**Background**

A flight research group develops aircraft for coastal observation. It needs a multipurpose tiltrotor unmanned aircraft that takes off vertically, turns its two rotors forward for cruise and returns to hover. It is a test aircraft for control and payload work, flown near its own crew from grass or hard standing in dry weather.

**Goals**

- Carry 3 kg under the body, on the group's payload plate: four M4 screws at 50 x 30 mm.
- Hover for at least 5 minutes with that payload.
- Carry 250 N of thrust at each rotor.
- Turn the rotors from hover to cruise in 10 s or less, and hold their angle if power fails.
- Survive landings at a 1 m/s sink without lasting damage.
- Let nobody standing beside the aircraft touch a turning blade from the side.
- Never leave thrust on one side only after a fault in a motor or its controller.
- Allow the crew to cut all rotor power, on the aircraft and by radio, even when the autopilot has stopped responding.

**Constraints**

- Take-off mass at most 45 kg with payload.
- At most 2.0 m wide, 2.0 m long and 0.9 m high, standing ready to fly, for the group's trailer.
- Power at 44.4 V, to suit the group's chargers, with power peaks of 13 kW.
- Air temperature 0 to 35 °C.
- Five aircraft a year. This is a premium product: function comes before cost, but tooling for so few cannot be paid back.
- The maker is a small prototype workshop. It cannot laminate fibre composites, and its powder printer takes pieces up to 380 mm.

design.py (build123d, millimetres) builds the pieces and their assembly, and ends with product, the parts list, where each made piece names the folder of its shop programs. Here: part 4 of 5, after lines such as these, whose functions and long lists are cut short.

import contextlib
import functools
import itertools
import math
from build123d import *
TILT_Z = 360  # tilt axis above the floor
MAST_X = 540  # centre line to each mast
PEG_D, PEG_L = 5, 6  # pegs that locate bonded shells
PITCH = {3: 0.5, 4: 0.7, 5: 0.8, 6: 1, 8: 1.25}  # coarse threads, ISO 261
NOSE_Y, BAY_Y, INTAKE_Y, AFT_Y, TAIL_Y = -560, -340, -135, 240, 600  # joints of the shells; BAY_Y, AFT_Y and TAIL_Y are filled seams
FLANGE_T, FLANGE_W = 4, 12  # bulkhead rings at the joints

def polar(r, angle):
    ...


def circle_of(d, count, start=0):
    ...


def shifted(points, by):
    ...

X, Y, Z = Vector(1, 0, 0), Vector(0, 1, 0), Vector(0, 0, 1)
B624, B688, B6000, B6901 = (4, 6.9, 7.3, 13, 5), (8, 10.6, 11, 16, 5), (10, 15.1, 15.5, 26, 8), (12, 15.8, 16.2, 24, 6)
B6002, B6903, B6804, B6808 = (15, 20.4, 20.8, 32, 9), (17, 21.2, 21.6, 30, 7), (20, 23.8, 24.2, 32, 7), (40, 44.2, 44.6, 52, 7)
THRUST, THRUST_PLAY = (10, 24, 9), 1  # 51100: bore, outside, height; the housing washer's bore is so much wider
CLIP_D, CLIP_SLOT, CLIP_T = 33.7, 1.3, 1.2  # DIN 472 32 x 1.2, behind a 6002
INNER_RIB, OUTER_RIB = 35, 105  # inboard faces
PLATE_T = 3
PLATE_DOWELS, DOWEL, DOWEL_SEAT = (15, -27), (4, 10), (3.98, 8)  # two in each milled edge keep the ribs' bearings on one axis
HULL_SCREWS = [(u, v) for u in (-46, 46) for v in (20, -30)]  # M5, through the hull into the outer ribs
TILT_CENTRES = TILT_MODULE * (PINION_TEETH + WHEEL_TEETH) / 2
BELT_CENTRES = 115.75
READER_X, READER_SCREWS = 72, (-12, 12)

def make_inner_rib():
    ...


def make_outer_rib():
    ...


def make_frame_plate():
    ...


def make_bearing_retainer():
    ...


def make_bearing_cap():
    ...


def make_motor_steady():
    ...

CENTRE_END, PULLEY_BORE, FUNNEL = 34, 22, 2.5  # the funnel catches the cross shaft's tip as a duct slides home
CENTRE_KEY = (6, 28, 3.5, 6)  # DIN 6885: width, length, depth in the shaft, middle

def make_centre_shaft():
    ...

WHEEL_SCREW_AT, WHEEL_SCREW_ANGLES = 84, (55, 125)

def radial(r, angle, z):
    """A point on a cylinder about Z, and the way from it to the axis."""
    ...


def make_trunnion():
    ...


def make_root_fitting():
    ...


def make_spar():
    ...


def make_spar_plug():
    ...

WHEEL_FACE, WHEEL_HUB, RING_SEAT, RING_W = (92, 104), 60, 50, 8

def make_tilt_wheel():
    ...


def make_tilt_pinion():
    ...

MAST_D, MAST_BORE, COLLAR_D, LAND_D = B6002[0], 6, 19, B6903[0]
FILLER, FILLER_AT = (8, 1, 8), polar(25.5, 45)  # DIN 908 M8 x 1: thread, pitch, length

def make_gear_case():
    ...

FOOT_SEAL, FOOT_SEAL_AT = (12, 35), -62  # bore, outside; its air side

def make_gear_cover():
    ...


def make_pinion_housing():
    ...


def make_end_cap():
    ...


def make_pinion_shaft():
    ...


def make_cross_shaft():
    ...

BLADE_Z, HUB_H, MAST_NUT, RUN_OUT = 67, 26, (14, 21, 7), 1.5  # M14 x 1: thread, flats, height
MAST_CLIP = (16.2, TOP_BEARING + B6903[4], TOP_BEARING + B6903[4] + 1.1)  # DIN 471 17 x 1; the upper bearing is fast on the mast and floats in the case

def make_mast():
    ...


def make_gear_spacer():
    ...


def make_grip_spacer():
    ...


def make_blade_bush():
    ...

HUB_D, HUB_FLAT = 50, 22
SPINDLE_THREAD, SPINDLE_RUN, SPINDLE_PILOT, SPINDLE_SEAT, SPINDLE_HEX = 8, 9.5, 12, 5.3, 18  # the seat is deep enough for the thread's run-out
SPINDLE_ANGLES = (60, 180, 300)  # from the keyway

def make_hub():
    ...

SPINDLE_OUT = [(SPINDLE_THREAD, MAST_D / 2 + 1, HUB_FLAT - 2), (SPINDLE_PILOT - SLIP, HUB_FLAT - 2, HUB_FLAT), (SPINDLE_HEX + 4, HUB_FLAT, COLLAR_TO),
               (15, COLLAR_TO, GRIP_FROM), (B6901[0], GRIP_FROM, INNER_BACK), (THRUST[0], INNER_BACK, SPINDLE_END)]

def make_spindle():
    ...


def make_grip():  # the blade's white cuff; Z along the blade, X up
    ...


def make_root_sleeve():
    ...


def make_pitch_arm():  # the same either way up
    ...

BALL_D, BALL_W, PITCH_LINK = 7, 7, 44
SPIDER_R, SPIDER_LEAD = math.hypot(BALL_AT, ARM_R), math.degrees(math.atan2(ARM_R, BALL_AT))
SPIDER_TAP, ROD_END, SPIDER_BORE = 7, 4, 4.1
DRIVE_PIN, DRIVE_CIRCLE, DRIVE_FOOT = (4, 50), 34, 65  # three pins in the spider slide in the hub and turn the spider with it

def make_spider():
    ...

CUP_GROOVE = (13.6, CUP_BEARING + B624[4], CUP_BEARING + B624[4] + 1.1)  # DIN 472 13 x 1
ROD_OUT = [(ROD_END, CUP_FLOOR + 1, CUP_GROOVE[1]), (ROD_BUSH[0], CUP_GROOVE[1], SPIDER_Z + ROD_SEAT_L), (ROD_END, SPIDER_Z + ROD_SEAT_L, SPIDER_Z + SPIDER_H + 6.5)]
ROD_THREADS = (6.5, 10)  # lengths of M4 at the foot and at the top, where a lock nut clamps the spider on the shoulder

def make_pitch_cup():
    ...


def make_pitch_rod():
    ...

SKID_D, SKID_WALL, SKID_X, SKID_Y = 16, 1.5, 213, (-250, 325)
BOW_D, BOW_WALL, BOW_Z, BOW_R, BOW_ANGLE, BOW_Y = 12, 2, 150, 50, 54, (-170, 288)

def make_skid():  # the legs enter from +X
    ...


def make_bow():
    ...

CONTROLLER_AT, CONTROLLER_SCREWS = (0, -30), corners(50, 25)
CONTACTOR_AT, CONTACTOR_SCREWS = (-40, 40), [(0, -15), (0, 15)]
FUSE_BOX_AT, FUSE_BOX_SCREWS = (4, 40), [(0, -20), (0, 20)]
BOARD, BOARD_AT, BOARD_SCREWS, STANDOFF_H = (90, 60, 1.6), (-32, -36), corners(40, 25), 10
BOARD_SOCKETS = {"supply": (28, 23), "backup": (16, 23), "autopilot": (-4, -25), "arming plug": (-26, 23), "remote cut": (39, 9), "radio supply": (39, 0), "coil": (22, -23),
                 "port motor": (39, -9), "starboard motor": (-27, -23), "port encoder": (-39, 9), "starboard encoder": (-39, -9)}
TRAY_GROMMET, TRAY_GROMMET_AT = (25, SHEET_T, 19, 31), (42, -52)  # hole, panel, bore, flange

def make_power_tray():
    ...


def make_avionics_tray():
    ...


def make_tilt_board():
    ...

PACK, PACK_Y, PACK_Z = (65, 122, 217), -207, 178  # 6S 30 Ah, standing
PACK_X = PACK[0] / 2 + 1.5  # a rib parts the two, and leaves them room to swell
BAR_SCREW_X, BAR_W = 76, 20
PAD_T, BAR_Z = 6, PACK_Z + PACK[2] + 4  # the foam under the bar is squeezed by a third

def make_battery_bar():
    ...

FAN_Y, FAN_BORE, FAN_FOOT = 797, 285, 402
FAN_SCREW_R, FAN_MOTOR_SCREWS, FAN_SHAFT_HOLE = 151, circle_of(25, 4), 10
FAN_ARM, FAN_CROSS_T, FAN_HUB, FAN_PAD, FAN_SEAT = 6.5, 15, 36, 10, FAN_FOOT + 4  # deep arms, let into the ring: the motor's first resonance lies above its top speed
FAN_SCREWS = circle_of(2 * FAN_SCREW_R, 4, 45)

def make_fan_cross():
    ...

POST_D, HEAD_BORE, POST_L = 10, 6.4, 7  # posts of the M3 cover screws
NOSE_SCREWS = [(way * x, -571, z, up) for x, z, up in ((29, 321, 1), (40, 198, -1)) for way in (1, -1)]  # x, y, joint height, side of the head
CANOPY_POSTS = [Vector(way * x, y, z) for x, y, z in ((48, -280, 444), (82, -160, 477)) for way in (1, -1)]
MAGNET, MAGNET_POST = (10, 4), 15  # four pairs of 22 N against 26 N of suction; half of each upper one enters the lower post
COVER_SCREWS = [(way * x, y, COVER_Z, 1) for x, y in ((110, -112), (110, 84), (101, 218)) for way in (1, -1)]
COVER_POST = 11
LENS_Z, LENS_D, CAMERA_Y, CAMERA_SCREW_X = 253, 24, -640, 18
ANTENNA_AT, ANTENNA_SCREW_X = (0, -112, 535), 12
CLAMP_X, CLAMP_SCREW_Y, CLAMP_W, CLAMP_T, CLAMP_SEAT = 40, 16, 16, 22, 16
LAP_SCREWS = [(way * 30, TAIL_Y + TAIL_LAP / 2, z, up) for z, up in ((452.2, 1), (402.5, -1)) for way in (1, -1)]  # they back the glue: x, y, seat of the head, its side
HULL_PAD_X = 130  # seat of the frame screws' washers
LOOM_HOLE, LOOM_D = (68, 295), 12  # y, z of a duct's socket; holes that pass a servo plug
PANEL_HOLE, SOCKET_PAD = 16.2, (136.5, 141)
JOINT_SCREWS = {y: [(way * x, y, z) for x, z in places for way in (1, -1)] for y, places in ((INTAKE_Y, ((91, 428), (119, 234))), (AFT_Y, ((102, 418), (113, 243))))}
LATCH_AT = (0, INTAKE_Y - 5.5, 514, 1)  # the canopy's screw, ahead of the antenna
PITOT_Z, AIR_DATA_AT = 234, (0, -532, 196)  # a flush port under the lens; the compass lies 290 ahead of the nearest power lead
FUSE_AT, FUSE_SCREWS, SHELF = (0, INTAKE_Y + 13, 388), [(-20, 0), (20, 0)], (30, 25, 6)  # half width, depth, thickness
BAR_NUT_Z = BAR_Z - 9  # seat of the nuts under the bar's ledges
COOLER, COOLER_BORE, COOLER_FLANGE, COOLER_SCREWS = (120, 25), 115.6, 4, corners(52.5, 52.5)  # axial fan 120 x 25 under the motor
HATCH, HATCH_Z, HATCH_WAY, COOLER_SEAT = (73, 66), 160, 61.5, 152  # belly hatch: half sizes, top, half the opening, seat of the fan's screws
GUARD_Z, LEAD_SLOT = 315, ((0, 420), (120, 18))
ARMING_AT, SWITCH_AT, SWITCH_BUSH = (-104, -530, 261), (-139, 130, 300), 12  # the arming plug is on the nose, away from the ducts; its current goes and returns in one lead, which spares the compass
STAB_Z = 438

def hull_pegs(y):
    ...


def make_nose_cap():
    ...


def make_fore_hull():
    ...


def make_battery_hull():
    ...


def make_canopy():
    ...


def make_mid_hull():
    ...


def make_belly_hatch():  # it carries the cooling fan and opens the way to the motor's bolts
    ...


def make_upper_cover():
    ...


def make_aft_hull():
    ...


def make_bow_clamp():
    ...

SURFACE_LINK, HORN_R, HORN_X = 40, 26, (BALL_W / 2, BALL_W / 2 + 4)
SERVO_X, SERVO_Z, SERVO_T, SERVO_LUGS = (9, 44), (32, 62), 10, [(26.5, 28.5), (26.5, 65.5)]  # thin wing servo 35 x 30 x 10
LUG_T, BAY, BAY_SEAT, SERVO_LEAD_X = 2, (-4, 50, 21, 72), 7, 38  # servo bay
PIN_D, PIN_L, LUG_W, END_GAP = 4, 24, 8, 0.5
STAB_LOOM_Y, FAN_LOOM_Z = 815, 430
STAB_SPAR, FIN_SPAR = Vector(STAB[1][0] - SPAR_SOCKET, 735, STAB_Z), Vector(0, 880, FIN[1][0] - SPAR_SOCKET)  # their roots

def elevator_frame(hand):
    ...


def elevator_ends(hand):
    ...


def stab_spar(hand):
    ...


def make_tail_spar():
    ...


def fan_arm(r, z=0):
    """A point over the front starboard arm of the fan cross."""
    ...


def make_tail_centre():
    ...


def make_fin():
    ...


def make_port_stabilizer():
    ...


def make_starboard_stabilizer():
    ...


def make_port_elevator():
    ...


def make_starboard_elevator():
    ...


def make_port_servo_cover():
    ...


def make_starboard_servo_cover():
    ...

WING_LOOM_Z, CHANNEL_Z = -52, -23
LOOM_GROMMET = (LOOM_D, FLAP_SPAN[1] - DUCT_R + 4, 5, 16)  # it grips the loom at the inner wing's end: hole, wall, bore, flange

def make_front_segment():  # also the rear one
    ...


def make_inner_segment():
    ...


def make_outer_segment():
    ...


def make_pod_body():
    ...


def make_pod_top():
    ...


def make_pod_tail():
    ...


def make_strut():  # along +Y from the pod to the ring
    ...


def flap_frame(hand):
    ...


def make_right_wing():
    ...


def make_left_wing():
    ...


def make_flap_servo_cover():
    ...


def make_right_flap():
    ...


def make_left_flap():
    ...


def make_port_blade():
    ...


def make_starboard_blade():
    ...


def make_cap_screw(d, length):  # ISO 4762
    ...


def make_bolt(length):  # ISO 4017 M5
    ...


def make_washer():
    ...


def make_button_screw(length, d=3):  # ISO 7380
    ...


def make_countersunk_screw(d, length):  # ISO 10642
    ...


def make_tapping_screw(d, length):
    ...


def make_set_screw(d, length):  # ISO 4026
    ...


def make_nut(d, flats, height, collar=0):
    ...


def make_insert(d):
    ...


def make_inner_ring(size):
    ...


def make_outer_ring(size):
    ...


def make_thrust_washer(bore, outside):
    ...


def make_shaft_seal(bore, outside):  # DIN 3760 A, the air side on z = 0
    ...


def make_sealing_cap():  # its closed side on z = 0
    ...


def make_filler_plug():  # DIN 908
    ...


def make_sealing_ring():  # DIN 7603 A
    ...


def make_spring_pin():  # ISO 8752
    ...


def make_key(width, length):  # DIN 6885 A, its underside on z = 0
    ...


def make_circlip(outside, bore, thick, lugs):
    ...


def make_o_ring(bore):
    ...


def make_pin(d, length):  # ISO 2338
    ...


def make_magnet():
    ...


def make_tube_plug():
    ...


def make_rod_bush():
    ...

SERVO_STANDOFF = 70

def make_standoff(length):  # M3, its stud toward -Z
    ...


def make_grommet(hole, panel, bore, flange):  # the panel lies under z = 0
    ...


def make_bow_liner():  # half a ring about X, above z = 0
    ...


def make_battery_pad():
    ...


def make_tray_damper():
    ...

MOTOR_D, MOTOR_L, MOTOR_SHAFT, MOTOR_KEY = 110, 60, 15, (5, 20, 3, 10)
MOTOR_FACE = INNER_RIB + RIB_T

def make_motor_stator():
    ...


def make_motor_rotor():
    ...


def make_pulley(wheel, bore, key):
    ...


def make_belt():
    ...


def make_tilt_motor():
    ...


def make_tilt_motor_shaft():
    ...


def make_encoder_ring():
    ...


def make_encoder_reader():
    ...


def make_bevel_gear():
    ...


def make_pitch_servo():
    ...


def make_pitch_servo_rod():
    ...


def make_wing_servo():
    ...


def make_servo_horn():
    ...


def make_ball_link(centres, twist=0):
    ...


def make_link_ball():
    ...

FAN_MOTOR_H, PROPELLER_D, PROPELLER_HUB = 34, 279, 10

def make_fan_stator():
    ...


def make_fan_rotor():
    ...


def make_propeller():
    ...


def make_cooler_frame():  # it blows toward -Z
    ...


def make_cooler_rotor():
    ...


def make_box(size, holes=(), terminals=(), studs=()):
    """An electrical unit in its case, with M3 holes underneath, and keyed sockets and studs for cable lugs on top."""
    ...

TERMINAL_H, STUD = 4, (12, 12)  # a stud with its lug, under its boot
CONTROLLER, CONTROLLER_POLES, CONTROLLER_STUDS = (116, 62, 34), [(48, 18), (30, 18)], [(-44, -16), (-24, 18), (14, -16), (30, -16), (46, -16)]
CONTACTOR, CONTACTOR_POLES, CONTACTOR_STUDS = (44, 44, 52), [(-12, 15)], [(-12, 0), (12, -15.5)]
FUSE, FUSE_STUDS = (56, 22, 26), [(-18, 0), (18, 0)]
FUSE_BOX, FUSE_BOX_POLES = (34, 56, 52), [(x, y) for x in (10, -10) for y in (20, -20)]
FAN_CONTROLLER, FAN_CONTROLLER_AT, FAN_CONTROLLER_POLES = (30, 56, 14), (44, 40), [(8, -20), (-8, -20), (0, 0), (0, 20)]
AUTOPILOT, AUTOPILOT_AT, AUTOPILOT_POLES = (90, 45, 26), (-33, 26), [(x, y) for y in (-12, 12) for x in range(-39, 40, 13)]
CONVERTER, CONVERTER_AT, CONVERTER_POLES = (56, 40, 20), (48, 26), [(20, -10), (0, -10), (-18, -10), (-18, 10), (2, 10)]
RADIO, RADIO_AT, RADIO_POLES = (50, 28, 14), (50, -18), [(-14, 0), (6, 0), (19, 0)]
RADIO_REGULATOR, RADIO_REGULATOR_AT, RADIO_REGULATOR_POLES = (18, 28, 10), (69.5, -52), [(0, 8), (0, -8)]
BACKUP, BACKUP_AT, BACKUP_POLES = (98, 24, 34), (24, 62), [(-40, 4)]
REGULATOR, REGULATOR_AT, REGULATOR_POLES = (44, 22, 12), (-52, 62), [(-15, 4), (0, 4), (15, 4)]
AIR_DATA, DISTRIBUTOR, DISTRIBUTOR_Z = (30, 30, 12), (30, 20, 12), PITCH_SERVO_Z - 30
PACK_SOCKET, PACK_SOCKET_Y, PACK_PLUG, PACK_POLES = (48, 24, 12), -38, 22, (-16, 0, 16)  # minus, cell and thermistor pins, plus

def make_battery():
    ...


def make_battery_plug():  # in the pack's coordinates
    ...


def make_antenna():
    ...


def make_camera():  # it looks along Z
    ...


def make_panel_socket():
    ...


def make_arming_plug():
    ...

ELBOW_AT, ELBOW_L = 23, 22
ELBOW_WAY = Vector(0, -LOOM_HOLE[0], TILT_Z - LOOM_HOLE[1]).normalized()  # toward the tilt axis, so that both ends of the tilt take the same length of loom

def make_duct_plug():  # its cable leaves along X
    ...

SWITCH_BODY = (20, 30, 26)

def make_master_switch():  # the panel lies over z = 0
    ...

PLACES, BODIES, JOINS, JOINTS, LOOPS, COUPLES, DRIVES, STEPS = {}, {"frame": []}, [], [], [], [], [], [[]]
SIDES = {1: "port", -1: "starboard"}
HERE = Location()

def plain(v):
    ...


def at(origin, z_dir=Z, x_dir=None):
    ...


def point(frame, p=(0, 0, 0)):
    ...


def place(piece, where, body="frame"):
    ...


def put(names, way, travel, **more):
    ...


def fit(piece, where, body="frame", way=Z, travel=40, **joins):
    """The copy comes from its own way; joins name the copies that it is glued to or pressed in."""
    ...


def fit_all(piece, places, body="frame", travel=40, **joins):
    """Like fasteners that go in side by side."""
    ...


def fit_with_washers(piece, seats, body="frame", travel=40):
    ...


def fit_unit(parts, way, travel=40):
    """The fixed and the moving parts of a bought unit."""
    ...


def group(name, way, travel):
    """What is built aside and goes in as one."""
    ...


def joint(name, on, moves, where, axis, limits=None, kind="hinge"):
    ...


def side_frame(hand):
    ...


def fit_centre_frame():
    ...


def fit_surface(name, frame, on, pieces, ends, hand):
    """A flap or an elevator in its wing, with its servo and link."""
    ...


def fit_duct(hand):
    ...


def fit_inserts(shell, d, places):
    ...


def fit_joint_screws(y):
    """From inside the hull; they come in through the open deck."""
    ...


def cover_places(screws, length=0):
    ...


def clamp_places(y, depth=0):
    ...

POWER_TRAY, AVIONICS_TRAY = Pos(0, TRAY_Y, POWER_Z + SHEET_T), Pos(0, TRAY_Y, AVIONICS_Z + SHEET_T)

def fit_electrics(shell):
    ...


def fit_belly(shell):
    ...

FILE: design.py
def fit_tail(boom):
    tail = fit("Tail centre", HERE, glue=boom)
    fit("Fin", HERE, travel=130, glue=[tail, fit("Tail spar", Pos(FIN_SPAR), travel=60, glue=tail)])
    posts = [at((x, FAN_Y + y, FAN_SEAT), -Z) for x, y in FAN_SCREWS]
    fit_inserts(tail, 3, posts)
    seat = Pos(0, FAN_Y, FAN_SEAT)
    with group("tail fan", -Z, 80):
        fit("Fan cross", seat * Pos(0, 0, -FAN_CROSS_T))
        motor = fit_unit([("Fan stator", seat), ("Fan rotor", seat, "tail fan")], Z)
        fit_all("Screw M3x20", [seat * at((x, y, -FAN_CROSS_T), -Z) for x, y in FAN_MOTOR_SCREWS])
        fit("Tail propeller", seat * Pos(0, 0, FAN_MOTOR_H), "tail fan")
        fit("Lock nut M5", seat * Pos(0, 0, FAN_MOTOR_H + PROPELLER_HUB), "tail fan")
    fit_all("Screw M3x20", [where * Pos(0, 0, FAN_CROSS_T) for where in posts])
    joint("tail fan", "frame", "tail fan", point(seat), Z)
    DRIVES.append({"joint": "tail fan", "by": motor, "rated": 0.7, "peak": 1, "speed": 66000})
    for hand, side in SIDES.items():
        spar = fit("Tail spar", at(*stab_spar(hand)), travel=60, glue=tail)
        with group(f"{side} stabilizer", X * hand, 130):
            fit(f"{side.title()} stabilizer", HERE, glue=[tail, spar])
            fit_surface(f"{side} elevator", elevator_frame(hand), "frame", (f"{side.title()} servo cover", f"{side.title()} elevator"), elevator_ends(hand), hand)

def pack_seat(hand):
    return Pos(hand * PACK_X, PACK_Y, PACK_Z)


def fit_aircraft():
    STEPS[-1].append({"put": [mid := place("Mid hull", HERE)]})
    fit_inserts(mid, 3, cover_places(COVER_SCREWS))
    fit_inserts(mid, 5, [at(p, -Y) for p in JOINT_SCREWS[INTAKE_Y]])
    with group("aft hull", Y, 40):
        aft = fit("Aft hull", HERE, glue=mid)
        fit_inserts(aft, 5, [at(p, -Y) for p in JOINT_SCREWS[AFT_Y]])
    fit_joint_screws(AFT_Y)
    fit_electrics(mid)
    with group("centre frame", Z, 270):
        fit_centre_frame()
    for hand in SIDES:
        fit_with_washers("Screw M5x25", [side_frame(hand) * Pos(u, v, HULL_PAD_X) for u, v in HULL_SCREWS])
    fit_belly(mid)
    with group("battery hull", -Y, 40):
        bay = fit("Battery hull", HERE)
        fit_all("Hull pin", [at(Vector(p) - Y * FLANGE_T, Y) for p in hull_pegs(INTAKE_Y)], glue=bay)
        fit("Main fuse", Pos(FUSE_AT))
        fit_all("Button screw M3x12", [Pos(FUSE_AT) * at((x, y, -SHELF[2]), -Z) for x, y in FUSE_SCREWS], travel=20)
        fit_all("Lock nut M4", [at((way * BAR_SCREW_X, PACK_Y, BAR_NUT_Z), -Z, X) for way in (1, -1)], travel=10, glue=bay)
    JOINS.append([bay, mid, "glue"])
    fit_joint_screws(INTAKE_Y)
    fore = fit("Fore hull", HERE, way=-Y, glue=bay)
    socket = fit("Arming socket", at(Vector(ARMING_AT) + X * 6, -X))
    fit("Panel nut", at(Vector(ARMING_AT) + X * 14, X), travel=20)  # through the open nose
    fit("Arming plug", at(Vector(ARMING_AT) + X * 6, -X), press=socket)  # it latches, and is pulled by hand
    STEPS[-1].append({"put": [sensor := place("Air data unit", Pos(AIR_DATA_AT))], "path": [[0, 0, 20], [0, -70, 0]]})
    JOINS.append([sensor, fore, "glue"])  # on tape
    fit_inserts(fore, 3, cover_places(NOSE_SCREWS))
    magnets = fit_all("Magnet", [Pos(p - Z * 1.5 * MAGNET[1]) for p in CANOPY_POSTS], glue=bay)
    for shell, y in zip((bay, aft), BOW_Y):
        fit_inserts(shell, 5, clamp_places(y))
        for hand in SIDES:
            fit("Bow liner", Pos(hand * CLAMP_X, y, BOW_Z), way=-Z, glue=shell)
    with group("tail", Y, 60):
        fit_tail(aft)
    for pair in (LAP_SCREWS[:2], LAP_SCREWS[2:]):
        fit_all("Tapping screw 2.9x9.5", cover_places(pair))
    with group("landing gear", -Z, 60):
        bows = [place("Bow", Pos(0, y, BOW_Z)) for y in BOW_Y]
        put(bows, Z, 0)
        c, s = polar(1, BOW_ANGLE)
        skids = {hand: fit("Skid", at((hand * SKID_X, SKID_Y[0], SKID_D / 2), Y, (-hand * c, 0, s)), way=-X, weld=bows) for hand in SIDES}  # TIG
        for hand, skid in skids.items():
            for y, way in zip(SKID_Y, (-Y, Y)):
                fit("Tube plug", at((hand * SKID_X, y, SKID_D / 2), way), press=skid)
    for y in BOW_Y:
        for hand in SIDES:
            with group(f"{SIDES[hand]} bow clamp at {y}", -Z, 40):
                seat = Pos(hand * CLAMP_X, y, BOW_Z)
                fit("Bow liner", seat * Rot(180, 0, 0), way=-Z, glue=fit("Bow clamp", seat))
        fit_with_washers("Screw M5x25", clamp_places(y, CLAMP_SEAT))
    for hand, side in SIDES.items():
        with group(f"{side} duct", X * hand, 200):
            fit_duct(hand)
        for angle in WHEEL_SCREW_ANGLES:
            spot, way = radial(WHEEL_HUB / 2, angle, WHEEL_SCREW_AT)
            fit("Screw M5x16", side_frame(hand) * at(spot, -Vector(way)), f"{side} duct", travel=30)
    packs = [fit("Battery", pack_seat(hand), travel=320) for hand in SIDES]
    with group("battery bar", Z, 100):
        fit("Battery pad", Pos(0, PACK_Y, BAR_Z), way=-Z, glue=fit("Battery bar", Pos(0, PACK_Y, BAR_Z)))
    fit_all("Screw M4x20", [Pos(way * BAR_SCREW_X, PACK_Y, BAR_Z + PLATE_T) for way in (1, -1)], travel=100)
    for hand, pack in zip(SIDES, packs):
        fit("Battery plug", pack_seat(hand), travel=100, press=pack)  # it latches, and is pulled by hand
    with group("nose", -Y, 60):
        lens = at((0, CAMERA_Y, LENS_Z), -Y, X)
        fit("Nose cap", HERE)
        fit("Camera", lens, way=-Z, travel=120)
        fit_all("Tapping screw 2.9x9.5", [lens * at((way * CAMERA_SCREW_X, 0, -3), -Z) for way in (1, -1)], travel=100)
    for where in cover_places(NOSE_SCREWS, POST_L):
        fit("Button screw M3x12", where)
    with group("upper cover", Z, 100):
        fit_inserts(fit("Upper cover", HERE), 3, cover_places([LATCH_AT]))
        fit("Antenna", Pos(*ANTENNA_AT))
        fit_all("Screw M3x16", [Pos(*ANTENNA_AT) * at((way * ANTENNA_SCREW_X, 0, -12), -Z) for way in (1, -1)])
    fit_all("Button screw M3x16", cover_places(COVER_SCREWS, COVER_POST))
    with group("canopy", Z, 100):
        canopy = fit("Canopy", HERE)
        for p, below in zip(CANOPY_POSTS, magnets):
            fit("Magnet", Pos(p - Z * MAGNET[1] / 2), way=-Z, glue=canopy, magnet=below)
    fit("Button screw M3x12", *cover_places([LATCH_AT], POST_L))


def copies(piece, shape):
    return [where * shape for where in PLACES[piece]]


def made(folder, material, finish, threads=None):
    return {"folder": folder, "material": material, "finish": finish, **({"threads": threads} if threads else {})}


def standard(name, finish="blackened steel"):
    return {"bought": name, "finish": finish}


def unit(name, material, finish, grams, threads=None):
    return {"bought": name, "material": material, "finish": finish, "grams": grams, **({"threads": threads} if threads else {})}


def thread(d, start, run, male=False, fine=None):
    return {"male": male, "d": d, "pitch": fine or PITCH[d], "from": list(start), "to": plain(Vector(start) + run)}


MAIN_MOTOR = "brushless outrunner motor 110 x 60 with its own fan, 150 KV, 44 V, 10 kW, 13 kW peak, Hall sensors, shaft 15 x 75"
TILT_MOTOR = "self-locking worm gear motor 5840, 12 V, 1.2 A, 10 rpm, 3.5 N m, cross-drilled shaft 8 x 25"
PITCH_SERVO = "brushless linear servo actuator 7.4 V, 3 A, 300 N, 32 mm/s, stroke 20"
WING_SERVO = "thin wing servo 35 x 30 x 10, 7.4 V, 1.2 N m, with horn"
FAN_MOTOR = "brushless outrunner motor 3515, 300 KV, 44 V, 900 W, shaft 5"
COOLING_FAN = "axial fan 120 x 120 x 25, 12 V, 1.7 A, 290 m3/h, 250 Pa"
THRUST_BEARING = "axial ball bearing 51100, 15.3 kN static"
BALL_LINK = "ball link M3, two rod ends on a threaded rod"


# ---------------------------------------------------------------- wiring
POWER_LEAD = 11  # 35 mm2 in silicone
PILOT_SOCKETS = ["starboard duct", "air data", "camera", "board", "starboard pack", "antenna", "port duct",
                 "throttle", "fan", "backup", "elevators", "port pack", "radio", "supply"]


def lead(d, colour, *way):
    """A cable of straight runs and round bends. A name in the way is the body that carries the points after it; between two bodies it hangs free."""
    body, spots = "frame", []
    for item in way:
        if isinstance(item, str):
            body = item
        else:
            spots.append((body, Vector(item)))
    runs = [b - a for (_, a), (_, b) in zip(spots, spots[1:])]
    share = [run.length * (0.98 if k in (0, len(runs) - 1) else 0.49) for k, run in enumerate(runs)]
    through = [(*spots[0], runs[0])]
    for k, (body, corner) in enumerate(spots[1:-1]):
        into, out, half = runs[k].normalized(), runs[k + 1].normalized(), math.radians(runs[k].get_angle(runs[k + 1])) / 2
        reach = min(3.6 * d * math.tan(half) + 1, share[k], share[k + 1])
        if body != spots[k][0] or body != spots[k + 2][0]:
            through.append((body, corner, into if body == spots[k][0] else out))
        else:
            apex = [(body, corner + (out - into).normalized() * reach * math.tan(half / 2), into + out)] if half > 0.5 else []
            through += [(body, corner - into * reach, into), *apex, (body, corner + out * reach, out)]
    through.append((*spots[-1], runs[-1]))
    return {"d": d, "finish": f"{colour} rubber", "through": [[body, plain(p), plain(run.normalized())] for body, p, run in through]}


def terminals(seat, spot, size, poles):
    return [point(seat, (x, y, size[2] + TERMINAL_H)) for x, y in shifted(poles, spot)]


def studs(seat, spot, size, places):
    return [point(seat, (x, y, size[2] + STUD[1] / 2)) for x, y in shifted(places, spot)]


def lugged(*way, ends=(0, -1)):
    """A way that leaves its studs sideways."""
    way = [Vector(p) for p in way]
    for k in ends:
        way[k] += (way[1 if k == 0 else -2] - way[k]).normalized() * STUD[0] / 2
    return way


def rise(p, z):
    return [p, (p.X, p.Y, z)]


def drop(z, p):
    return [(p.X, p.Y, z), p]


def hoop(a, z, b):
    return rise(a, z) + drop(z, b)


def motor_terminal(z):
    return MOTOR_FACE + 6, math.sqrt((MOTOR_D / 2 - 3) ** 2 - (z - TILT_Z + BELT_CENTRES) ** 2), z


def servo_socket(frame):
    return [point(frame, (SERVO_LEAD_X, 0, z)) for z in (SERVO_Z[1] + 35, SERVO_Z[1])]


def duct_leads(hand, socket):
    """One loom leaves the plug on the hull in a loop that is slack at every tilt, and runs through the hollow inner wing to the distributor in the pod."""
    duct, pod = f"{SIDES[hand]} duct", Pos(hand * MAST_X, 0, TILT_Z)
    inside = lambda x, y, z: point(pod, (hand * x, y, z))
    (y, z), low, top = LOOM_HOLE, WING_LOOM_Z, DISTRIBUTOR_Z + DISTRIBUTOR[0] / 2
    elbow = Vector(hand * (SOCKET_PAD[1] + ELBOW_AT), y, z) + ELBOW_WAY * ELBOW_L
    leads = [lead(5, "black", *rise(socket, 412), (hand * 92, y + 10, 412), (hand * 92, y + 3, z), (hand * (SOCKET_PAD[1] - 16), y, z)),
             lead(5, "black", elbow, elbow + ELBOW_WAY * 2, duct, inside(-348, 0, low), inside(-305, 0, low), inside(-265, -5, CHANNEL_Z), inside(-110, -5, CHANNEL_Z),
                  inside(-70, 0, low - 2), inside(-27, 0, low - 2), inside(-27, 0, top)),
             lead(2.5, "black", duct, inside(-29, 0, top - DISTRIBUTOR[0]), inside(-29, 0, top - DISTRIBUTOR[0] - 12), inside(-20, 0, top - DISTRIBUTOR[0] - 12))]
    for way, reach in ((-1, [inside(-31, 5, top), inside(-31, 5, low - 14), inside(-31, 2, low + 3), inside(-65, 2, low + 3)]),
                       (1, [inside(-30, -6, top), inside(-30, -6, low - 22), inside(0, -22, low - 22), inside(27, -8, low - 16), inside(32, 0, low), inside(65, 0, low)])):
        servo = point(pod * flap_frame(way * hand), (SERVO_LEAD_X, 0, SERVO_Z[1]))
        leads.append(lead(2.5, "black", duct, *reach, inside(way * 105, 2, CHANNEL_Z), *drop(TILT_Z + CHANNEL_Z, servo)))
    return leads


def power_leads():
    """The 44 V side; plus and minus run side by side."""
    plugs = {hand: [point(pack_seat(hand), (x, PACK_SOCKET_Y + PACK_SOCKET[1] / 2, LEAD_SLOT[0][1] - PACK_Z)) for x in PACK_POLES] for hand in SIDES}
    minus, plus, *phases = studs(POWER_TRAY, CONTROLLER_AT, CONTROLLER, CONTROLLER_STUDS)
    live, switched = studs(POWER_TRAY, CONTACTOR_AT, CONTACTOR, CONTACTOR_STUDS)
    fuse = studs(Pos(FUSE_AT), (0, 0), FUSE, FUSE_STUDS)
    fan_in, fan_out, feed_in, feed_out = terminals(POWER_TRAY, FUSE_BOX_AT, FUSE_BOX, FUSE_BOX_POLES)
    fan_plus, fan_minus, _, fan_phases = terminals(POWER_TRAY, FAN_CONTROLLER_AT, FAN_CONTROLLER, FAN_CONTROLLER_POLES)
    feed_plus, feed_minus, *_ = terminals(AVIONICS_TRAY, CONVERTER_AT, CONVERTER, CONVERTER_POLES)
    pack_plus, pack_minus, top = plugs[1][2], plugs[-1][0], Z * STUD[1] / 2
    leads = [
        *(lead(POWER_LEAD, "red", *lugged(pole, stud, ends=[-1])) for pole, stud in ((plugs[-1][2], fuse[0]), (plugs[1][0], fuse[1]))),
        lead(POWER_LEAD, "red", *lugged(pack_plus, (pack_plus.X, -96, pack_plus.Z), (pack_plus.X, -96, 330), (-64, -96, 285), (-64, 40, 285), (live.X, 120, live.Z), live, ends=[-1])),
        lead(POWER_LEAD, "black", *lugged(pack_minus, (pack_minus.X, -96, pack_minus.Z), (-78, -96, 283), (-78, 10, 283), (-60, 74, minus.Z + 1), minus, ends=[-1])),
        lead(POWER_LEAD, "red", *lugged(switched, plus)),
        *(lead(POWER_LEAD, "blue", *lugged(stud, motor_terminal(z), ends=[0])) for stud, z in zip(phases, (252, 234, 218))),
        lead(6, "red", *hoop(switched + top, 256, fan_in)),
        lead(6, "red", *hoop(live + top, 266, feed_in)),
        lead(4.5, "red", *hoop(fan_out, 262, fan_plus)),
        lead(4.5, "black", *hoop(minus + top + X * 2.5, 240, fan_minus)),
        lead(4.5, "red", *rise(feed_out, 290), (-70, SWITCH_AT[1] + 5, SWITCH_AT[2] - 8), switch_pole(5, -8)),
        lead(4.5, "red", switch_pole(-5, -8), (-70, SWITCH_AT[1] - 5, SWITCH_AT[2] - 8), (46, 104, 296), (46, 104, 422), *drop(422, feed_plus)),
        lead(4.5, "black", *rise(minus + top - X * 2.5, 262), (39, 97, 276), (39, 97, 386), *drop(386, feed_minus)),
    ]
    for dx, dz in circle_of(4.4, 3, 90):
        boom = [(dx - 8, 330, 300 + dz), (dx - 8, 500, 420 + dz), (dx - 8, 590, 434 + dz), (dx - 14, 626 + 0.7 * dx, 434 + dz), fan_arm(178, FAN_LOOM_Z + dz) + Vector(1.8 * dx, 0.4 * dx)]
        arm = [fan_arm(r, z + dz) + Vector(dx, -dx) * 0.7 for r, z in ((130, FAN_LOOM_Z), (95, FAN_SEAT + 3.5), (18, FAN_SEAT + 3.5))]
        leads.append(lead(3.6, "blue", *rise(fan_phases + Vector(dx, -dz), 240 + dz), *boom, *arm))
    return leads, {hand: poles[1] for hand, poles in plugs.items()}


def switch_pole(dy, dz):
    return Vector(SWITCH_AT) + Vector(14 + SWITCH_BODY[2], dy, dz)


def wiring():
    leads, monitors = power_leads()
    hall, throttle = terminals(POWER_TRAY, CONTROLLER_AT, CONTROLLER, CONTROLLER_POLES)
    coil, = terminals(POWER_TRAY, CONTACTOR_AT, CONTACTOR, CONTACTOR_POLES)
    fan_throttle = terminals(POWER_TRAY, FAN_CONTROLLER_AT, FAN_CONTROLLER, FAN_CONTROLLER_POLES)[2]
    *_, cooler_12, rail_12, rail_7 = terminals(AVIONICS_TRAY, CONVERTER_AT, CONVERTER, CONVERTER_POLES)
    pilot = dict(zip(PILOT_SOCKETS, terminals(AVIONICS_TRAY, AUTOPILOT_AT, AUTOPILOT, AUTOPILOT_POLES)))
    relay, link, radio_supply = terminals(AVIONICS_TRAY, RADIO_AT, RADIO, RADIO_POLES)
    radio_in, radio_out = terminals(AVIONICS_TRAY, RADIO_REGULATOR_AT, RADIO_REGULATOR, RADIO_REGULATOR_POLES)
    backup, = terminals(AVIONICS_TRAY, BACKUP_AT, BACKUP, BACKUP_POLES)
    reserve_in, reserve_10, reserve_7 = terminals(AVIONICS_TRAY, REGULATOR_AT, REGULATOR, REGULATOR_POLES)
    board = {name: point(AVIONICS_TRAY * Pos(*BOARD_AT), (x, y, STANDOFF_H + BOARD[2])) for name, (x, y) in BOARD_SOCKETS.items()}
    arming, sensor = Vector(ARMING_AT) + X * 22, Vector(AIR_DATA_AT) + Z * AIR_DATA[2] / 2
    leads += [
        lead(3, "grey", motor_terminal(268), (58, 80, 268), (60, 118, 236), *drop(236, hall)),
        lead(3, "red", *rise(cooler_12, 400), (20, 72, 400), (20, 72, 300), (-10, 72, 250), (-10, 72, HATCH_Z + 14), (-10, COOLER[0] / 2, HATCH_Z + 14)),
        lead(4, "red", *hoop(rail_12, 396, board["supply"])),
        lead(5, "red", *hoop(rail_7, 404, pilot["supply"])),
        lead(4, "red", *rise(backup, 402), (-42, 233, 402), (-42, 233, 320), (-75, 150, 320), (-80, SWITCH_AT[1] + 5, SWITCH_AT[2] + 8), switch_pole(5, 8)),
        lead(4, "red", switch_pole(-5, 8), (-78, SWITCH_AT[1] - 5, SWITCH_AT[2] + 8), (-78, SWITCH_AT[1] - 5, 334), (-104, 150, 334), (-104, 150, 384), *drop(384, reserve_in)),
        lead(4, "red", *hoop(reserve_10, 418, board["backup"])),
        lead(4, "red", *hoop(reserve_7, 394, pilot["backup"])),
        lead(3, "grey", *hoop(link, 412, pilot["radio"])),
        lead(3, "grey", *hoop(relay, 382, board["remote cut"])),
        lead(3, "red", *hoop(board["radio supply"], 372, radio_in)),
        lead(3, "red", *hoop(radio_out, 380, radio_supply)),
        lead(3.5, "grey", *hoop(pilot["board"], 390, board["autopilot"])),
        lead(4, "red", *rise(board["arming plug"], 392), (-82, board["arming plug"].Y, 392), (-82, 71, 392), (-82, 71, arming.Z), (-100, 20, arming.Z), (-100, -90, arming.Z),
             (-85, -125, arming.Z), (-85, -380, arming.Z), arming + X * 20, arming),
        lead(3, "grey", *rise(board["coil"], 382), (-10, 70, 382), (-10, 70, 310), *drop(310, coil)),
        *(lead(2.5, "grey", *rise(pilot[name], z), (x, 233, z), (x, 233, z - 100), *drop(z - 100, end))
          for name, x, z, end in (("throttle", -72, 400, throttle), ("fan", -59, 406, fan_throttle))),
        lead(3, "black", *hoop(Vector(ANTENNA_AT), 490, pilot["antenna"])),
        lead(4, "black", (0, CAMERA_Y, PITOT_Z), (0, CAMERA_Y + 45, PITOT_Z), (0, NOSE_Y - 8, sensor.Z + 3), sensor + Vector(0, -AIR_DATA[1] / 2, 3)),  # a hose
        *(lead(3, "black", start, (0, -490, start[2]), (-85, -380, z), (-85, -125, z), (-100, -90, z), (-100, 20, z), (x, 71, z), (x, 71, z + 150), *drop(z + 150, pilot[name]))
          for name, start, x, z in (("camera", (0, CAMERA_Y + 26, LENS_Z), -66, LENS_Z), ("air data", tuple(sensor + Y * AIR_DATA[1] / 2), -72, LENS_Z - 5))),
    ]
    for hand, side in SIDES.items():
        frame, pins = side_frame(hand), monitors[hand]
        leads += duct_leads(hand, pilot[f"{side} duct"])
        leads.append(lead(3, "grey", pins, (pins.X, -116, pins.Z), (pins.X, -116, 470), *drop(470, pilot[f"{side} pack"])))
        leads.append(lead(3, "grey", *hoop(point(frame, (-47.5, 17.5, READER_X)), 456 + 2 * hand, board[f"{side} encoder"])))
        for way, colour in ((1, "red"), (-1, "black")):
            tag, turn_at = (point(frame, (u, TILT_CENTRES + 9 * way, INNER_RIB - 16.5)) for u in (-98, -106.5 + 1.5 * way * hand))
            leads.append(lead(2, colour, tag, *hoop(turn_at, (464 if hand > 0 else 384) - 2 * way * hand, board[f"{side} motor"] + X * 2 * way)))
        leads.append(lead(2.5, "black", *rise(pilot["elevators"] + X * 1.5 * hand, 424), (hand * 2, 300, 430), (hand * 2, 622, 442), (hand * 80, 645, STAB_Z + 2), (hand * 138, 702, STAB_Z + 8),
                          (hand * 152, STAB_SPAR.Y, STAB_Z + 12), (hand * 160, 770, STAB_Z + 4), (hand * 160, STAB_LOOM_Y, STAB_Z), (hand * 184, STAB_LOOM_Y, STAB_Z),
                          *servo_socket(elevator_frame(hand))))
    return leads


if __name__ == "__main__":
    fit_aircraft()
    assembly = Compound(children=[
        *copies("Mid hull", make_mid_hull()),  # Mid hull
        *copies("Belly hatch", make_belly_hatch()),  # Belly hatch
        *copies("Battery hull", make_battery_hull()),  # Battery hull
        *copies("Fore hull", make_fore_hull()),  # Fore hull
        *copies("Aft hull", make_aft_hull()),  # Aft hull
        *copies("Nose cap", make_nose_cap()),  # Nose cap
        *copies("Canopy", make_canopy()),  # Canopy
        *copies("Upper cover", make_upper_cover()),  # Upper cover
        *copies("Tail centre", make_tail_centre()),  # Tail centre
        *copies("Fin", make_fin()),  # Fin
        *copies("Port stabilizer", make_port_stabilizer()),  # Port stabilizer
        *copies("Starboard stabilizer", make_starboard_stabilizer()),  # Starboard stabilizer
        *copies("Port elevator", make_port_elevator()),  # Port elevator
        *copies("Starboard elevator", make_starboard_elevator()),  # Starboard elevator
        *copies("Port servo cover", make_port_servo_cover()),  # Port servo cover
        *copies("Starboard servo cover", make_starboard_servo_cover()),  # Starboard servo cover
        *copies("Front segment", make_front_segment()),  # Front segment
        *copies("Inner segment", make_inner_segment()),  # Inner segment
        *copies("Outer segment", make_outer_segment()),  # Outer segment
        *copies("Strut", make_strut()),  # Strut
        *copies("Right wing", make_right_wing()),  # Right wing
        *copies("Left wing", make_left_wing()),  # Left wing
        *copies("Right flap", make_right_flap()),  # Right flap
        *copies("Left flap", make_left_flap()),  # Left flap
        *copies("Flap servo cover", make_flap_servo_cover()),  # Flap servo cover
        *copies("Pod body", make_pod_body()),  # Pod body
        *copies("Pod top", make_pod_top()),  # Pod top
        *copies("Pod tail", make_pod_tail()),  # Pod tail
        *copies("Port blade", make_port_blade()),  # Port blade
        *copies("Starboard blade", make_starboard_blade()),  # Starboard blade
        *copies("Bow clamp", make_bow_clamp()),  # Bow clamp
        *copies("Inner rib", make_inner_rib()),  # Inner rib
        *copies("Outer rib", make_outer_rib()),  # Outer rib
        *copies("Frame plate", make_frame_plate()),  # Frame plate
        *copies("Bearing retainer", make_bearing_retainer()),  # Bearing retainer
        *copies("Bearing cap", make_bearing_cap()),  # Bearing cap
        *copies("Motor steady", make_motor_steady()),  # Motor steady
        *copies("Spar", make_spar()),  # Spar
        *copies("Spar plug", make_spar_plug()),  # Spar plug
        *copies("Tail spar", make_tail_spar()),  # Tail spar
        *copies("Power tray", make_power_tray()),  # Power tray
        *copies("Avionics tray", make_avionics_tray()),  # Avionics tray
        *copies("Battery bar", make_battery_bar()),  # Battery bar
        *copies("Fan cross", make_fan_cross()),  # Fan cross
        *copies("Gear case", make_gear_case()),  # Gear case
        *copies("Pinion housing", make_pinion_housing()),  # Pinion housing
        *copies("Pitch cup", make_pitch_cup()),  # Pitch cup
        *copies("Tilt wheel", make_tilt_wheel()),  # Tilt wheel
        *copies("Grip", make_grip()),  # Grip
        *copies("Root sleeve", make_root_sleeve()),  # Root sleeve
        *copies("Pitch arm", make_pitch_arm()),  # Pitch arm
        *copies("Spider", make_spider()),  # Spider
        *copies("Trunnion", make_trunnion()),  # Trunnion
        *copies("Root fitting", make_root_fitting()),  # Root fitting
        *copies("Hub", make_hub()),  # Hub
        *copies("Gear cover", make_gear_cover()),  # Gear cover
        *copies("Centre shaft", make_centre_shaft()),  # Centre shaft
        *copies("Cross shaft", make_cross_shaft()),  # Cross shaft
        *copies("Pinion shaft", make_pinion_shaft()),  # Pinion shaft
        *copies("Mast", make_mast()),  # Mast
        *copies("Spindle", make_spindle()),  # Spindle
        *copies("End cap", make_end_cap()),  # End cap
        *copies("Tilt pinion", make_tilt_pinion()),  # Tilt pinion
        *copies("Skid", make_skid()),  # Skid
        *copies("Bow", make_bow()),  # Bow
        *copies("Pitch rod", make_pitch_rod()),  # Pitch rod
        *copies("Gear spacer", make_gear_spacer()),  # Gear spacer
        *copies("Grip spacer", make_grip_spacer()),  # Grip spacer
        *copies("Blade bush", make_blade_bush()),  # Blade bush
        *copies("Tilt board", make_tilt_board()),  # Tilt board
        *copies("Screw M3x8", make_cap_screw(3, 8)),  # Screw M3x8
        *copies("Screw M3x12", make_cap_screw(3, 12)),  # Screw M3x12
        *copies("Screw M3x16", make_cap_screw(3, 16)),  # Screw M3x16
        *copies("Screw M3x20", make_cap_screw(3, 20)),  # Screw M3x20
        *copies("Screw M4x8", make_cap_screw(4, 8)),  # Screw M4x8
        *copies("Screw M4x12", make_cap_screw(4, 12)),  # Screw M4x12
        *copies("Screw M4x16", make_cap_screw(4, 16)),  # Screw M4x16
        *copies("Screw M4x20", make_cap_screw(4, 20)),  # Screw M4x20
        *copies("Screw M5x16", make_cap_screw(5, 16)),  # Screw M5x16
        *copies("Screw M5x25", make_cap_screw(5, 25)),  # Screw M5x25
        *copies("Screw M5x40", make_cap_screw(5, 40)),  # Screw M5x40
        *copies("Screw M6x10", make_cap_screw(6, 10)),  # Screw M6x10
        *copies("Button screw M3x8", make_button_screw(8)),  # Button screw M3x8
        *copies("Button screw M3x12", make_button_screw(12)),  # Button screw M3x12
        *copies("Button screw M3x16", make_button_screw(16)),  # Button screw M3x16
        *copies("Button screw M4x6", make_button_screw(6, 4)),  # Button screw M4x6
        *copies("Countersunk screw M6x16", make_countersunk_screw(6, 16)),  # Countersunk screw M6x16
        *copies("Tapping screw 2.2x13", make_tapping_screw(2.2, 13)),  # Tapping screw 2.2x13
        *copies("Tapping screw 2.2x9.5", make_tapping_screw(2.2, 9.5)),  # Tapping screw 2.2x9.5
        *copies("Tapping screw 2.9x16", make_tapping_screw(2.9, 16)),  # Tapping screw 2.9x16
        *copies("Tapping screw 2.9x9.5", make_tapping_screw(2.9, 9.5)),  # Tapping screw 2.9x9.5
        *copies("Set screw M4x4", make_set_screw(4, 4)),  # Set screw M4x4
        *copies("Set screw M5x8", make_set_screw(5, 8)),  # Set screw M5x8
        *copies("Lock nut M3", make_nut(3, 5.5, 2.4, 1.6)),  # Lock nut M3
        *copies("Lock nut M4", make_nut(4, 7, 3.2, 1.8)),  # Lock nut M4
        *copies("Lock nut M5", make_nut(5, 8, 4.7, 1.5)),  # Lock nut M5
        *copies("Nut M4", make_nut(4, 7, 3.2)),  # Nut M4
        *copies("Mast nut", make_nut(*MAST_NUT)),  # Mast nut
        *copies("Insert M3", make_insert(3)),  # Insert M3
        *copies("Insert M4", make_insert(4)),  # Insert M4
        *copies("Insert M5", make_insert(5)),  # Insert M5
        *copies("Bolt M5x20", make_bolt(20)),  # Bolt M5x20
        *copies("Washer M5", make_washer()),  # Washer M5
        *copies("Magnet", make_magnet()),  # Magnet
        *copies("Hinge pin", make_pin(PIN_D, PIN_L)),  # Hinge pin
        *copies("Hull pin", make_pin(PEG_D, 10)),  # Hull pin
        *copies("Drive pin", make_pin(*DRIVE_PIN)),  # Drive pin
        *copies("Frame dowel", make_pin(*DOWEL)),  # Frame dowel
        *copies("Spring pin", make_spring_pin()),  # Spring pin
        *copies("O-ring 46x1.5", make_o_ring(46)),  # O-ring 46x1.5
        *copies("O-ring 47x1.5", make_o_ring(47)),  # O-ring 47x1.5
        *copies("Shaft seal 12", make_shaft_seal(*FOOT_SEAL)),  # Shaft seal 12
        *copies("Shaft seal 17", make_shaft_seal(LAND_D, B6903[3])),  # Shaft seal 17
        *copies("Sealing cap", make_sealing_cap()),  # Sealing cap
        *copies("Filler plug", make_filler_plug()),  # Filler plug
        *copies("Sealing ring", make_sealing_ring()),  # Sealing ring
        *copies("Bearing 624 outer ring", make_outer_ring(B624)),  # Bearing 624 outer ring
        *copies("Bearing 624 inner ring", make_inner_ring(B624)),  # Bearing 624 inner ring
        *copies("Bearing 688 outer ring", make_outer_ring(B688)),  # Bearing 688 outer ring
        *copies("Bearing 688 inner ring", make_inner_ring(B688)),  # Bearing 688 inner ring
        *copies("Bearing 6901 outer ring", make_outer_ring(B6901)),  # Bearing 6901 outer ring
        *copies("Bearing 6901 inner ring", make_inner_ring(B6901)),  # Bearing 6901 inner ring
        *copies("Bearing 6000 outer ring", make_outer_ring(B6000)),  # Bearing 6000 outer ring
        *copies("Bearing 6000 inner ring", make_inner_ring(B6000)),  # Bearing 6000 inner ring
        *copies("Bearing 6002 outer ring", make_outer_ring(B6002)),  # Bearing 6002 outer ring
        *copies("Bearing 6002 inner ring", make_inner_ring(B6002)),  # Bearing 6002 inner ring
        *copies("Bearing 6903 outer ring", make_outer_ring(B6903)),  # Bearing 6903 outer ring
        *copies("Bearing 6903 inner ring", make_inner_ring(B6903)),  # Bearing 6903 inner ring
        *copies("Bearing 6804 outer ring", make_outer_ring(B6804)),  # Bearing 6804 outer ring
        *copies("Bearing 6804 inner ring", make_inner_ring(B6804)),  # Bearing 6804 inner ring
        *copies("Bearing 6808 outer ring", make_outer_ring(B6808)),  # Bearing 6808 outer ring
        *copies("Bearing 6808 inner ring", make_inner_ring(B6808)),  # Bearing 6808 inner ring
        *copies("Thrust housing washer", make_thrust_washer(THRUST[0] + THRUST_PLAY, THRUST[1])),  # Thrust housing washer
        *copies("Thrust shaft washer", make_thrust_washer(THRUST[0], THRUST[1] - 0.2)),  # Thrust shaft washer
        *copies("Key 5x16", make_key(5, 16)),  # Key 5x16
        *copies("Key 5x20", make_key(5, 20)),  # Key 5x20
        *copies("Key 6x28", make_key(6, 28)),  # Key 6x28
        *copies("Shaft circlip 17", make_circlip(20.4, MAST_CLIP[0], 1, 10.2)),  # Shaft circlip 17
        *copies("Bore circlip 32", make_circlip(CLIP_D, 27.6, CLIP_T, 13.6)),  # Bore circlip 32
        *copies("Bore circlip 13", make_circlip(CUP_GROOVE[0], 10.4, 1, 5)),  # Bore circlip 13
        *copies("Tube plug", make_tube_plug()),  # Tube plug
        *copies("Rod bush", make_rod_bush()),  # Rod bush
        *copies("Standoff M3x10", make_standoff(STANDOFF_H)),  # Standoff M3x10
        *copies("Standoff M3x70", make_standoff(SERVO_STANDOFF)),  # Standoff M3x70
        *copies("Tray grommet", make_grommet(*TRAY_GROMMET)),  # Tray grommet
        *copies("Loom grommet", make_grommet(*LOOM_GROMMET)),  # Loom grommet
        *copies("Battery pad", make_battery_pad()),  # Battery pad
        *copies("Bow liner", make_bow_liner()),  # Bow liner
        *copies("Cooling fan frame", make_cooler_frame()),  # Cooling fan frame
        *copies("Cooling fan rotor", make_cooler_rotor()),  # Cooling fan rotor
        *copies("Panel nut", make_nut(16, 19, 2.5)),  # Panel nut
        *copies("Switch nut", make_nut(SWITCH_BUSH, 14, 2.5)),  # Switch nut
        *copies("Tray damper", make_tray_damper()),  # Tray damper
        *copies("Motor stator", make_motor_stator()),  # Motor stator
        *copies("Motor rotor", make_motor_rotor()),  # Motor rotor
        *copies("Shaft pulley", make_pulley(0, PULLEY_BORE, CENTRE_KEY)),  # Shaft pulley
        *copies("Motor pulley", make_pulley(1, MOTOR_SHAFT, MOTOR_KEY)),  # Motor pulley
        *copies("Belt", make_belt()),  # Belt
        *copies("Tilt motor", make_tilt_motor()),  # Tilt motor
        *copies("Tilt motor shaft", make_tilt_motor_shaft()),  # Tilt motor shaft
        *copies("Encoder ring", make_encoder_ring()),  # Encoder ring
        *copies("Encoder reader", make_encoder_reader()),  # Encoder reader
        *copies("Bevel gear", make_bevel_gear()),  # Bevel gear
        *copies("Pitch servo", make_pitch_servo()),  # Pitch servo
        *copies("Pitch servo rod", make_pitch_servo_rod()),  # Pitch servo rod
        *copies("Wing servo", make_wing_servo()),  # Wing servo
        *copies("Servo horn", make_servo_horn()),  # Servo horn
        *copies("Surface link", make_ball_link(SURFACE_LINK)),  # Surface link
        *copies("Port pitch link", make_ball_link(PITCH_LINK, SPIDER_LEAD)),  # Port pitch link
        *copies("Starboard pitch link", make_ball_link(PITCH_LINK, -SPIDER_LEAD)),  # Starboard pitch link
        *copies("Link ball", make_link_ball()),  # Link ball
        *copies("Fan stator", make_fan_stator()),  # Fan stator
        *copies("Fan rotor", make_fan_rotor()),  # Fan rotor
        *copies("Tail propeller", make_propeller()),  # Tail propeller
        *copies("Motor controller", make_box(CONTROLLER, CONTROLLER_SCREWS, CONTROLLER_POLES, CONTROLLER_STUDS)),  # Motor controller
        *copies("Contactor", make_box(CONTACTOR, CONTACTOR_SCREWS, CONTACTOR_POLES, CONTACTOR_STUDS)),  # Contactor
        *copies("Main fuse", make_box(FUSE, FUSE_SCREWS, (), FUSE_STUDS)),  # Main fuse
        *copies("Fuse box", make_box(FUSE_BOX, FUSE_BOX_SCREWS, FUSE_BOX_POLES)),  # Fuse box
        *copies("Master switch", make_master_switch()),  # Master switch

        *copies("Fan controller", make_box(FAN_CONTROLLER, (), FAN_CONTROLLER_POLES)),  # Fan controller
        *copies("Autopilot", make_box(AUTOPILOT, (), AUTOPILOT_POLES)),  # Autopilot
        *copies("Converter", make_box(CONVERTER, (), CONVERTER_POLES)),  # Converter
        *copies("Radio", make_box(RADIO, (), RADIO_POLES)),  # Radio
        *copies("Radio regulator", make_box(RADIO_REGULATOR, (), RADIO_REGULATOR_POLES)),  # Radio regulator
        *copies("Backup battery", make_box(BACKUP, (), BACKUP_POLES)),  # Backup battery
        *copies("Backup regulator", make_box(REGULATOR, (), REGULATOR_POLES)),  # Backup regulator
        *copies("Air data unit", make_box(AIR_DATA)),  # Air data unit
        *copies("Servo distributor", make_box(DISTRIBUTOR)),  # Servo distributor
        *copies("Battery", make_battery()),  # Battery
        *copies("Battery plug", make_battery_plug()),  # Battery plug
        *copies("Antenna", make_antenna()),  # Antenna
        *copies("Camera", make_camera()),  # Camera
        *copies("Arming socket", make_panel_socket()),  # Arming socket
        *copies("Arming plug", make_arming_plug()),  # Arming plug
        *copies("Duct socket", make_panel_socket()),  # Duct socket
        *copies("Duct plug", make_duct_plug()),  # Duct plug
    ])

    product = {
        "name": "Tilt-duct VTOL unmanned aircraft",
        "yearly": 5,
        "pieces": {
            "Mid hull": made("mid_hull", "PA12", "white paint"),
            "Belly hatch": made("belly_hatch", "PA12", "white paint"),
            "Battery hull": made("battery_hull", "PA12", "white paint"),
            "Fore hull": made("fore_hull", "PA12", "white paint"),
            "Aft hull": made("aft_hull", "PA12", "white paint"),
            "Nose cap": made("nose_cap", "PA12", "white paint"),
            "Canopy": made("canopy", "PA12", "white paint"),
            "Upper cover": made("upper_cover", "PA12", "white paint"),
            "Tail centre": made("tail_centre", "PA12", "white paint"),
            "Fin": made("fin", "PA12", "white paint"),
            "Port stabilizer": made("port_stabilizer", "PA12", "white paint"),
            "Starboard stabilizer": made("starboard_stabilizer", "PA12", "white paint"),
            "Port elevator": made("port_elevator", "PA12", "white paint"),
            "Starboard elevator": made("starboard_elevator", "PA12", "white paint"),
            "Port servo cover": made("port_servo_cover", "PA12", "white paint"),
            "Starboard servo cover": made("starboard_servo_cover", "PA12", "white paint"),
            "Front segment": made("front_segment", "PA12", "white paint"),
            "Inner segment": made("inner_segment", "PA12", "white paint"),
            "Outer segment": made("outer_segment", "PA12", "white paint"),
            "Strut": made("strut", "PA12", "white paint"),
            "Right wing": made("right_wing", "PA12", "white paint"),
            "Left wing": made("left_wing", "PA12", "white paint"),
            "Right flap": made("right_flap", "PA12", "white paint"),
            "Left flap": made("left_flap", "PA12", "white paint"),
            "Flap servo cover": made("flap_servo_cover", "PA12", "white paint"),
            "Pod body": made("pod_body", "PA12", "white paint"),
            "Pod top": made("pod_top", "PA12", "white paint"),
            "Pod tail": made("pod_tail", "PA12", "white paint"),
            "Port blade": made("port_blade", "maple", "white paint"),
            "Starboard blade": made("starboard_blade", "maple", "white paint"),
            "Bow clamp": made("bow_clamp", "PA12", "white paint"),
            "Inner rib": made("inner_rib", "aluminium 6061-T6", "aluminium"),
            "Outer rib": made("outer_rib", "aluminium 6061-T6", "aluminium"),
            "Frame plate": made("frame_plate", "aluminium 6061-T6", "aluminium"),
            "Bearing retainer": made("bearing_retainer", "aluminium 6061-T6", "aluminium"),
            "Bearing cap": made("bearing_cap", "aluminium 6061-T6", "aluminium"),
            "Motor steady": made("motor_steady", "aluminium 6061-T6", "aluminium"),
            "Spar": made("spar", "aluminium 6061-T6", "aluminium"),
            "Spar plug": made("spar_plug", "aluminium 6061-T6", "aluminium"),
            "Tail spar": made("tail_spar", "aluminium 6061-T6", "aluminium"),
            "Power tray": made("power_tray", "aluminium 6061-T6", "aluminium"),
            "Avionics tray": made("avionics_tray", "aluminium 6061-T6", "aluminium"),
            "Battery bar": made("battery_bar", "aluminium 6061-T6", "aluminium"),
            "Fan cross": made("fan_cross", "aluminium 6061-T6", "aluminium"),
            "Gear case": made("gear_case", "aluminium 6061-T6", "white paint"),
            "Pinion housing": made("pinion_housing", "aluminium 6061-T6", "aluminium"),
            "Pitch cup": made("pitch_cup", "aluminium 6061-T6", "aluminium"),
            "Tilt wheel": made("tilt_wheel", "aluminium 7075-T6", "aluminium"),
            "Grip": made("grip", "aluminium 7075-T6", "white paint"),
            "Root sleeve": made("root_sleeve", "aluminium 7075-T6", "aluminium"),
            "Pitch arm": made("pitch_arm", "aluminium 7075-T6", "aluminium"),
            "Spider": made("spider", "aluminium 7075-T6", "aluminium"),
            "Trunnion": made("trunnion", "aluminium 7075-T6", "black anodised"),
            "Root fitting": made("root_fitting", "aluminium 7075-T6", "black anodised"),
            "Hub": made("hub", "aluminium 7075-T6", "black anodised", [thread(SPINDLE_THREAD, (*polar(HUB_FLAT - SPINDLE_SEAT, a), BLADE_Z), Vector(polar(-SPINDLE_RUN, a))) for a in SPINDLE_ANGLES]),
            "Gear cover": made("gear_cover", "aluminium 6061-T6", "aluminium"),
            "Centre shaft": made("centre_shaft", "alloy steel 42CrMo4", "blackened steel"),
            "Cross shaft": made("cross_shaft", "alloy steel 42CrMo4", "blackened steel"),
            "Pinion shaft": made("pinion_shaft", "alloy steel 42CrMo4", "blackened steel"),
            "Mast": made("mast", "alloy steel 42CrMo4", "blackened steel"),
            "Spindle": made("spindle", "alloy steel 42CrMo4", "blackened steel", [thread(SPINDLE_THREAD, (0, 0, SPINDLE_OUT[0][1]), Z * SPINDLE_RUN, True)]),
            "End cap": made("end_cap", "alloy steel 42CrMo4", "blackened steel"),
            "Tilt pinion": made("tilt_pinion", "alloy steel 42CrMo4", "blackened steel"),
            "Skid": made("skid", "alloy steel 42CrMo4", "chrome"),
            "Bow": made("bow", "alloy steel 42CrMo4", "chrome"),
            "Pitch rod": made("pitch_rod", "stainless steel 303", "stainless steel", [thread(ROD_END, (0, 0, ROD_OUT[0][1]), Z * ROD_THREADS[0], True), thread(ROD_END, (0, 0, ROD_OUT[-1][2]), -Z * ROD_THREADS[1], True)]),
            "Gear spacer": made("gear_spacer", "alloy steel 42CrMo4", "blackened steel"),
            "Grip spacer": made("grip_spacer", "alloy steel 42CrMo4", "blackened steel"),
            "Blade bush": made("blade_bush", "stainless steel 303", "stainless steel"),
            "Tilt board": made("tilt_board", "FR4", "green plastic"),
            "Screw M3x8": standard("ISO4762 M3x8"),
            "Screw M3x12": standard("ISO4762 M3x12"),
            "Screw M3x16": standard("ISO4762 M3x16"),
            "Screw M3x20": standard("ISO4762 M3x20"),
            "Screw M4x8": standard("ISO4762 M4x8"),
            "Screw M4x12": standard("ISO4762 M4x12"),
            "Screw M4x16": standard("ISO4762 M4x16"),
            "Screw M4x20": standard("ISO4762 M4x20"),
            "Screw M5x16": standard("ISO4762 M5x16"),
            "Screw M5x25": standard("ISO4762 M5x25"),
            "Screw M5x40": standard("ISO4762 M5x40"),
            "Screw M6x10": standard("ISO4762 M6x10"),
            "Button screw M3x8": standard("ISO7380 M3x8"),
            "Button screw M3x12": standard("ISO7380 M3x12"),
            "Button screw M3x16": standard("ISO7380 M3x16"),
            "Button screw M4x6": standard("ISO7380 M4x6"),
            "Countersunk screw M6x16": standard("ISO10642 M6x16"),
            "Tapping screw 2.2x13": standard("TAPPING 2.2x13", "stainless steel"),
            "Tapping screw 2.2x9.5": standard("TAPPING 2.2x9.5", "stainless steel"),
            "Tapping screw 2.9x16": standard("TAPPING 2.9x16", "stainless steel"),
            "Tapping screw 2.9x9.5": standard("TAPPING 2.9x9.5", "stainless steel"),
            "Set screw M4x4": standard("ISO4026 M4x4"),
            "Set screw M5x8": standard("ISO4026 M5x8"),
            "Lock nut M3": standard("ISO10511 M3", "zinc steel"),
            "Lock nut M4": standard("ISO10511 M4", "zinc steel"),
            "Lock nut M5": standard("ISO7040 M5", "zinc steel"),
            "Nut M4": standard("ISO4032 M4", "zinc steel"),
            "Mast nut": standard("ISO4035 M14x1"),
            "Insert M3": standard("INSERT M3x6", "brass"),
            "Insert M4": standard("INSERT M4x8", "brass"),
            "Insert M5": standard("INSERT M5x8", "brass"),
            "Bolt M5x20": standard("ISO4017 M5x20", "zinc steel"),
            "Washer M5": standard("ISO7089 M5", "zinc steel"),
            "Magnet": standard("MAGNET 10x4", "nickel"),
            "Hinge pin": standard("ISO2338 4x24", "steel"),
            "Hull pin": standard("ISO2338 5x10", "stainless steel"),
            "Drive pin": standard("ISO2338 4x50", "steel"),
            "Frame dowel": standard("ISO2338 4x10", "steel"),
            "Spring pin": unit("spring pin ISO 8752 3 x 16", "spring steel", "blackened steel", 0.6),
            "O-ring 46x1.5": standard("ORING 46x1.5", "black rubber"),
            "O-ring 47x1.5": standard("ORING 47x1.5", "black rubber"),
            "Shaft seal 12": unit("rotary shaft seal 12 x 35 x 7, type A, FKM", "FKM rubber", "brown rubber", 11),
            "Shaft seal 17": unit("rotary shaft seal 17 x 30 x 7, type A, FKM", "FKM rubber", "brown rubber", 7.4),
            "Sealing cap": unit("gearbox sealing cap 30 x 7, NBR on steel", "NBR rubber", "black rubber", 7),
            "Filler plug": unit("screw plug DIN908 M8x1, steel, hexagon socket 4", "steel", "zinc steel", 5.1, [thread(FILLER[0], (0, 0, 0), -Z * FILLER[2], True, FILLER[1])]),
            "Sealing ring": unit("sealing ring DIN 7603 A 8 x 11.5 x 1, copper", "copper", "copper", 0.5),
            "Bearing 624 outer ring": standard("BEARING 624", "steel"),
            "Bearing 624 inner ring": standard("BEARING 624", "steel"),
            "Bearing 688 outer ring": standard("BEARING 688", "steel"),
            "Bearing 688 inner ring": standard("BEARING 688", "steel"),
            "Bearing 6901 outer ring": standard("BEARING 6901", "steel"),
            "Bearing 6901 inner ring": standard("BEARING 6901", "steel"),
            "Bearing 6000 outer ring": standard("BEARING 6000", "steel"),
            "Bearing 6000 inner ring": standard("BEARING 6000", "steel"),
            "Bearing 6002 outer ring": standard("BEARING 6002", "steel"),
            "Bearing 6002 inner ring": standard("BEARING 6002", "steel"),
            "Bearing 6903 outer ring": standard("BEARING 6903", "steel"),
            "Bearing 6903 inner ring": standard("BEARING 6903", "steel"),
            "Bearing 6804 outer ring": standard("BEARING 6804", "steel"),
            "Bearing 6804 inner ring": standard("BEARING 6804", "steel"),
            "Bearing 6808 outer ring": unit("thin section bearing 40 x 52 x 7, radial, 3.4 kN", "bearing steel", "steel", 18),
            "Bearing 6808 inner ring": unit("thin section bearing 40 x 52 x 7, radial, 3.4 kN", "bearing steel", "steel", 15),
            "Thrust housing washer": unit(THRUST_BEARING, "bearing steel", "steel", 10),
            "Thrust shaft washer": unit(THRUST_BEARING, "bearing steel", "steel", 10),
            "Key 5x16": unit("parallel key DIN 6885 A 5 x 5 x 16", "steel C45", "steel", 2.9),
            "Key 5x20": unit("parallel key DIN 6885 A 5 x 5 x 20", "steel C45", "steel", 3.7),
            "Key 6x28": unit("parallel key DIN 6885 A 6 x 6 x 28", "steel C45", "steel", 7.5),
            "Shaft circlip 17": {**unit("shaft circlip DIN 471 17 x 1", "spring steel", "blackened steel", 0.8), "flexible": True},
            "Bore circlip 32": {**unit("bore circlip DIN 472 32 x 1.2", "spring steel", "blackened steel", 2.3), "flexible": True},
            "Bore circlip 13": {**unit("bore circlip DIN 472 13 x 1", "spring steel", "blackened steel", 0.4), "flexible": True},
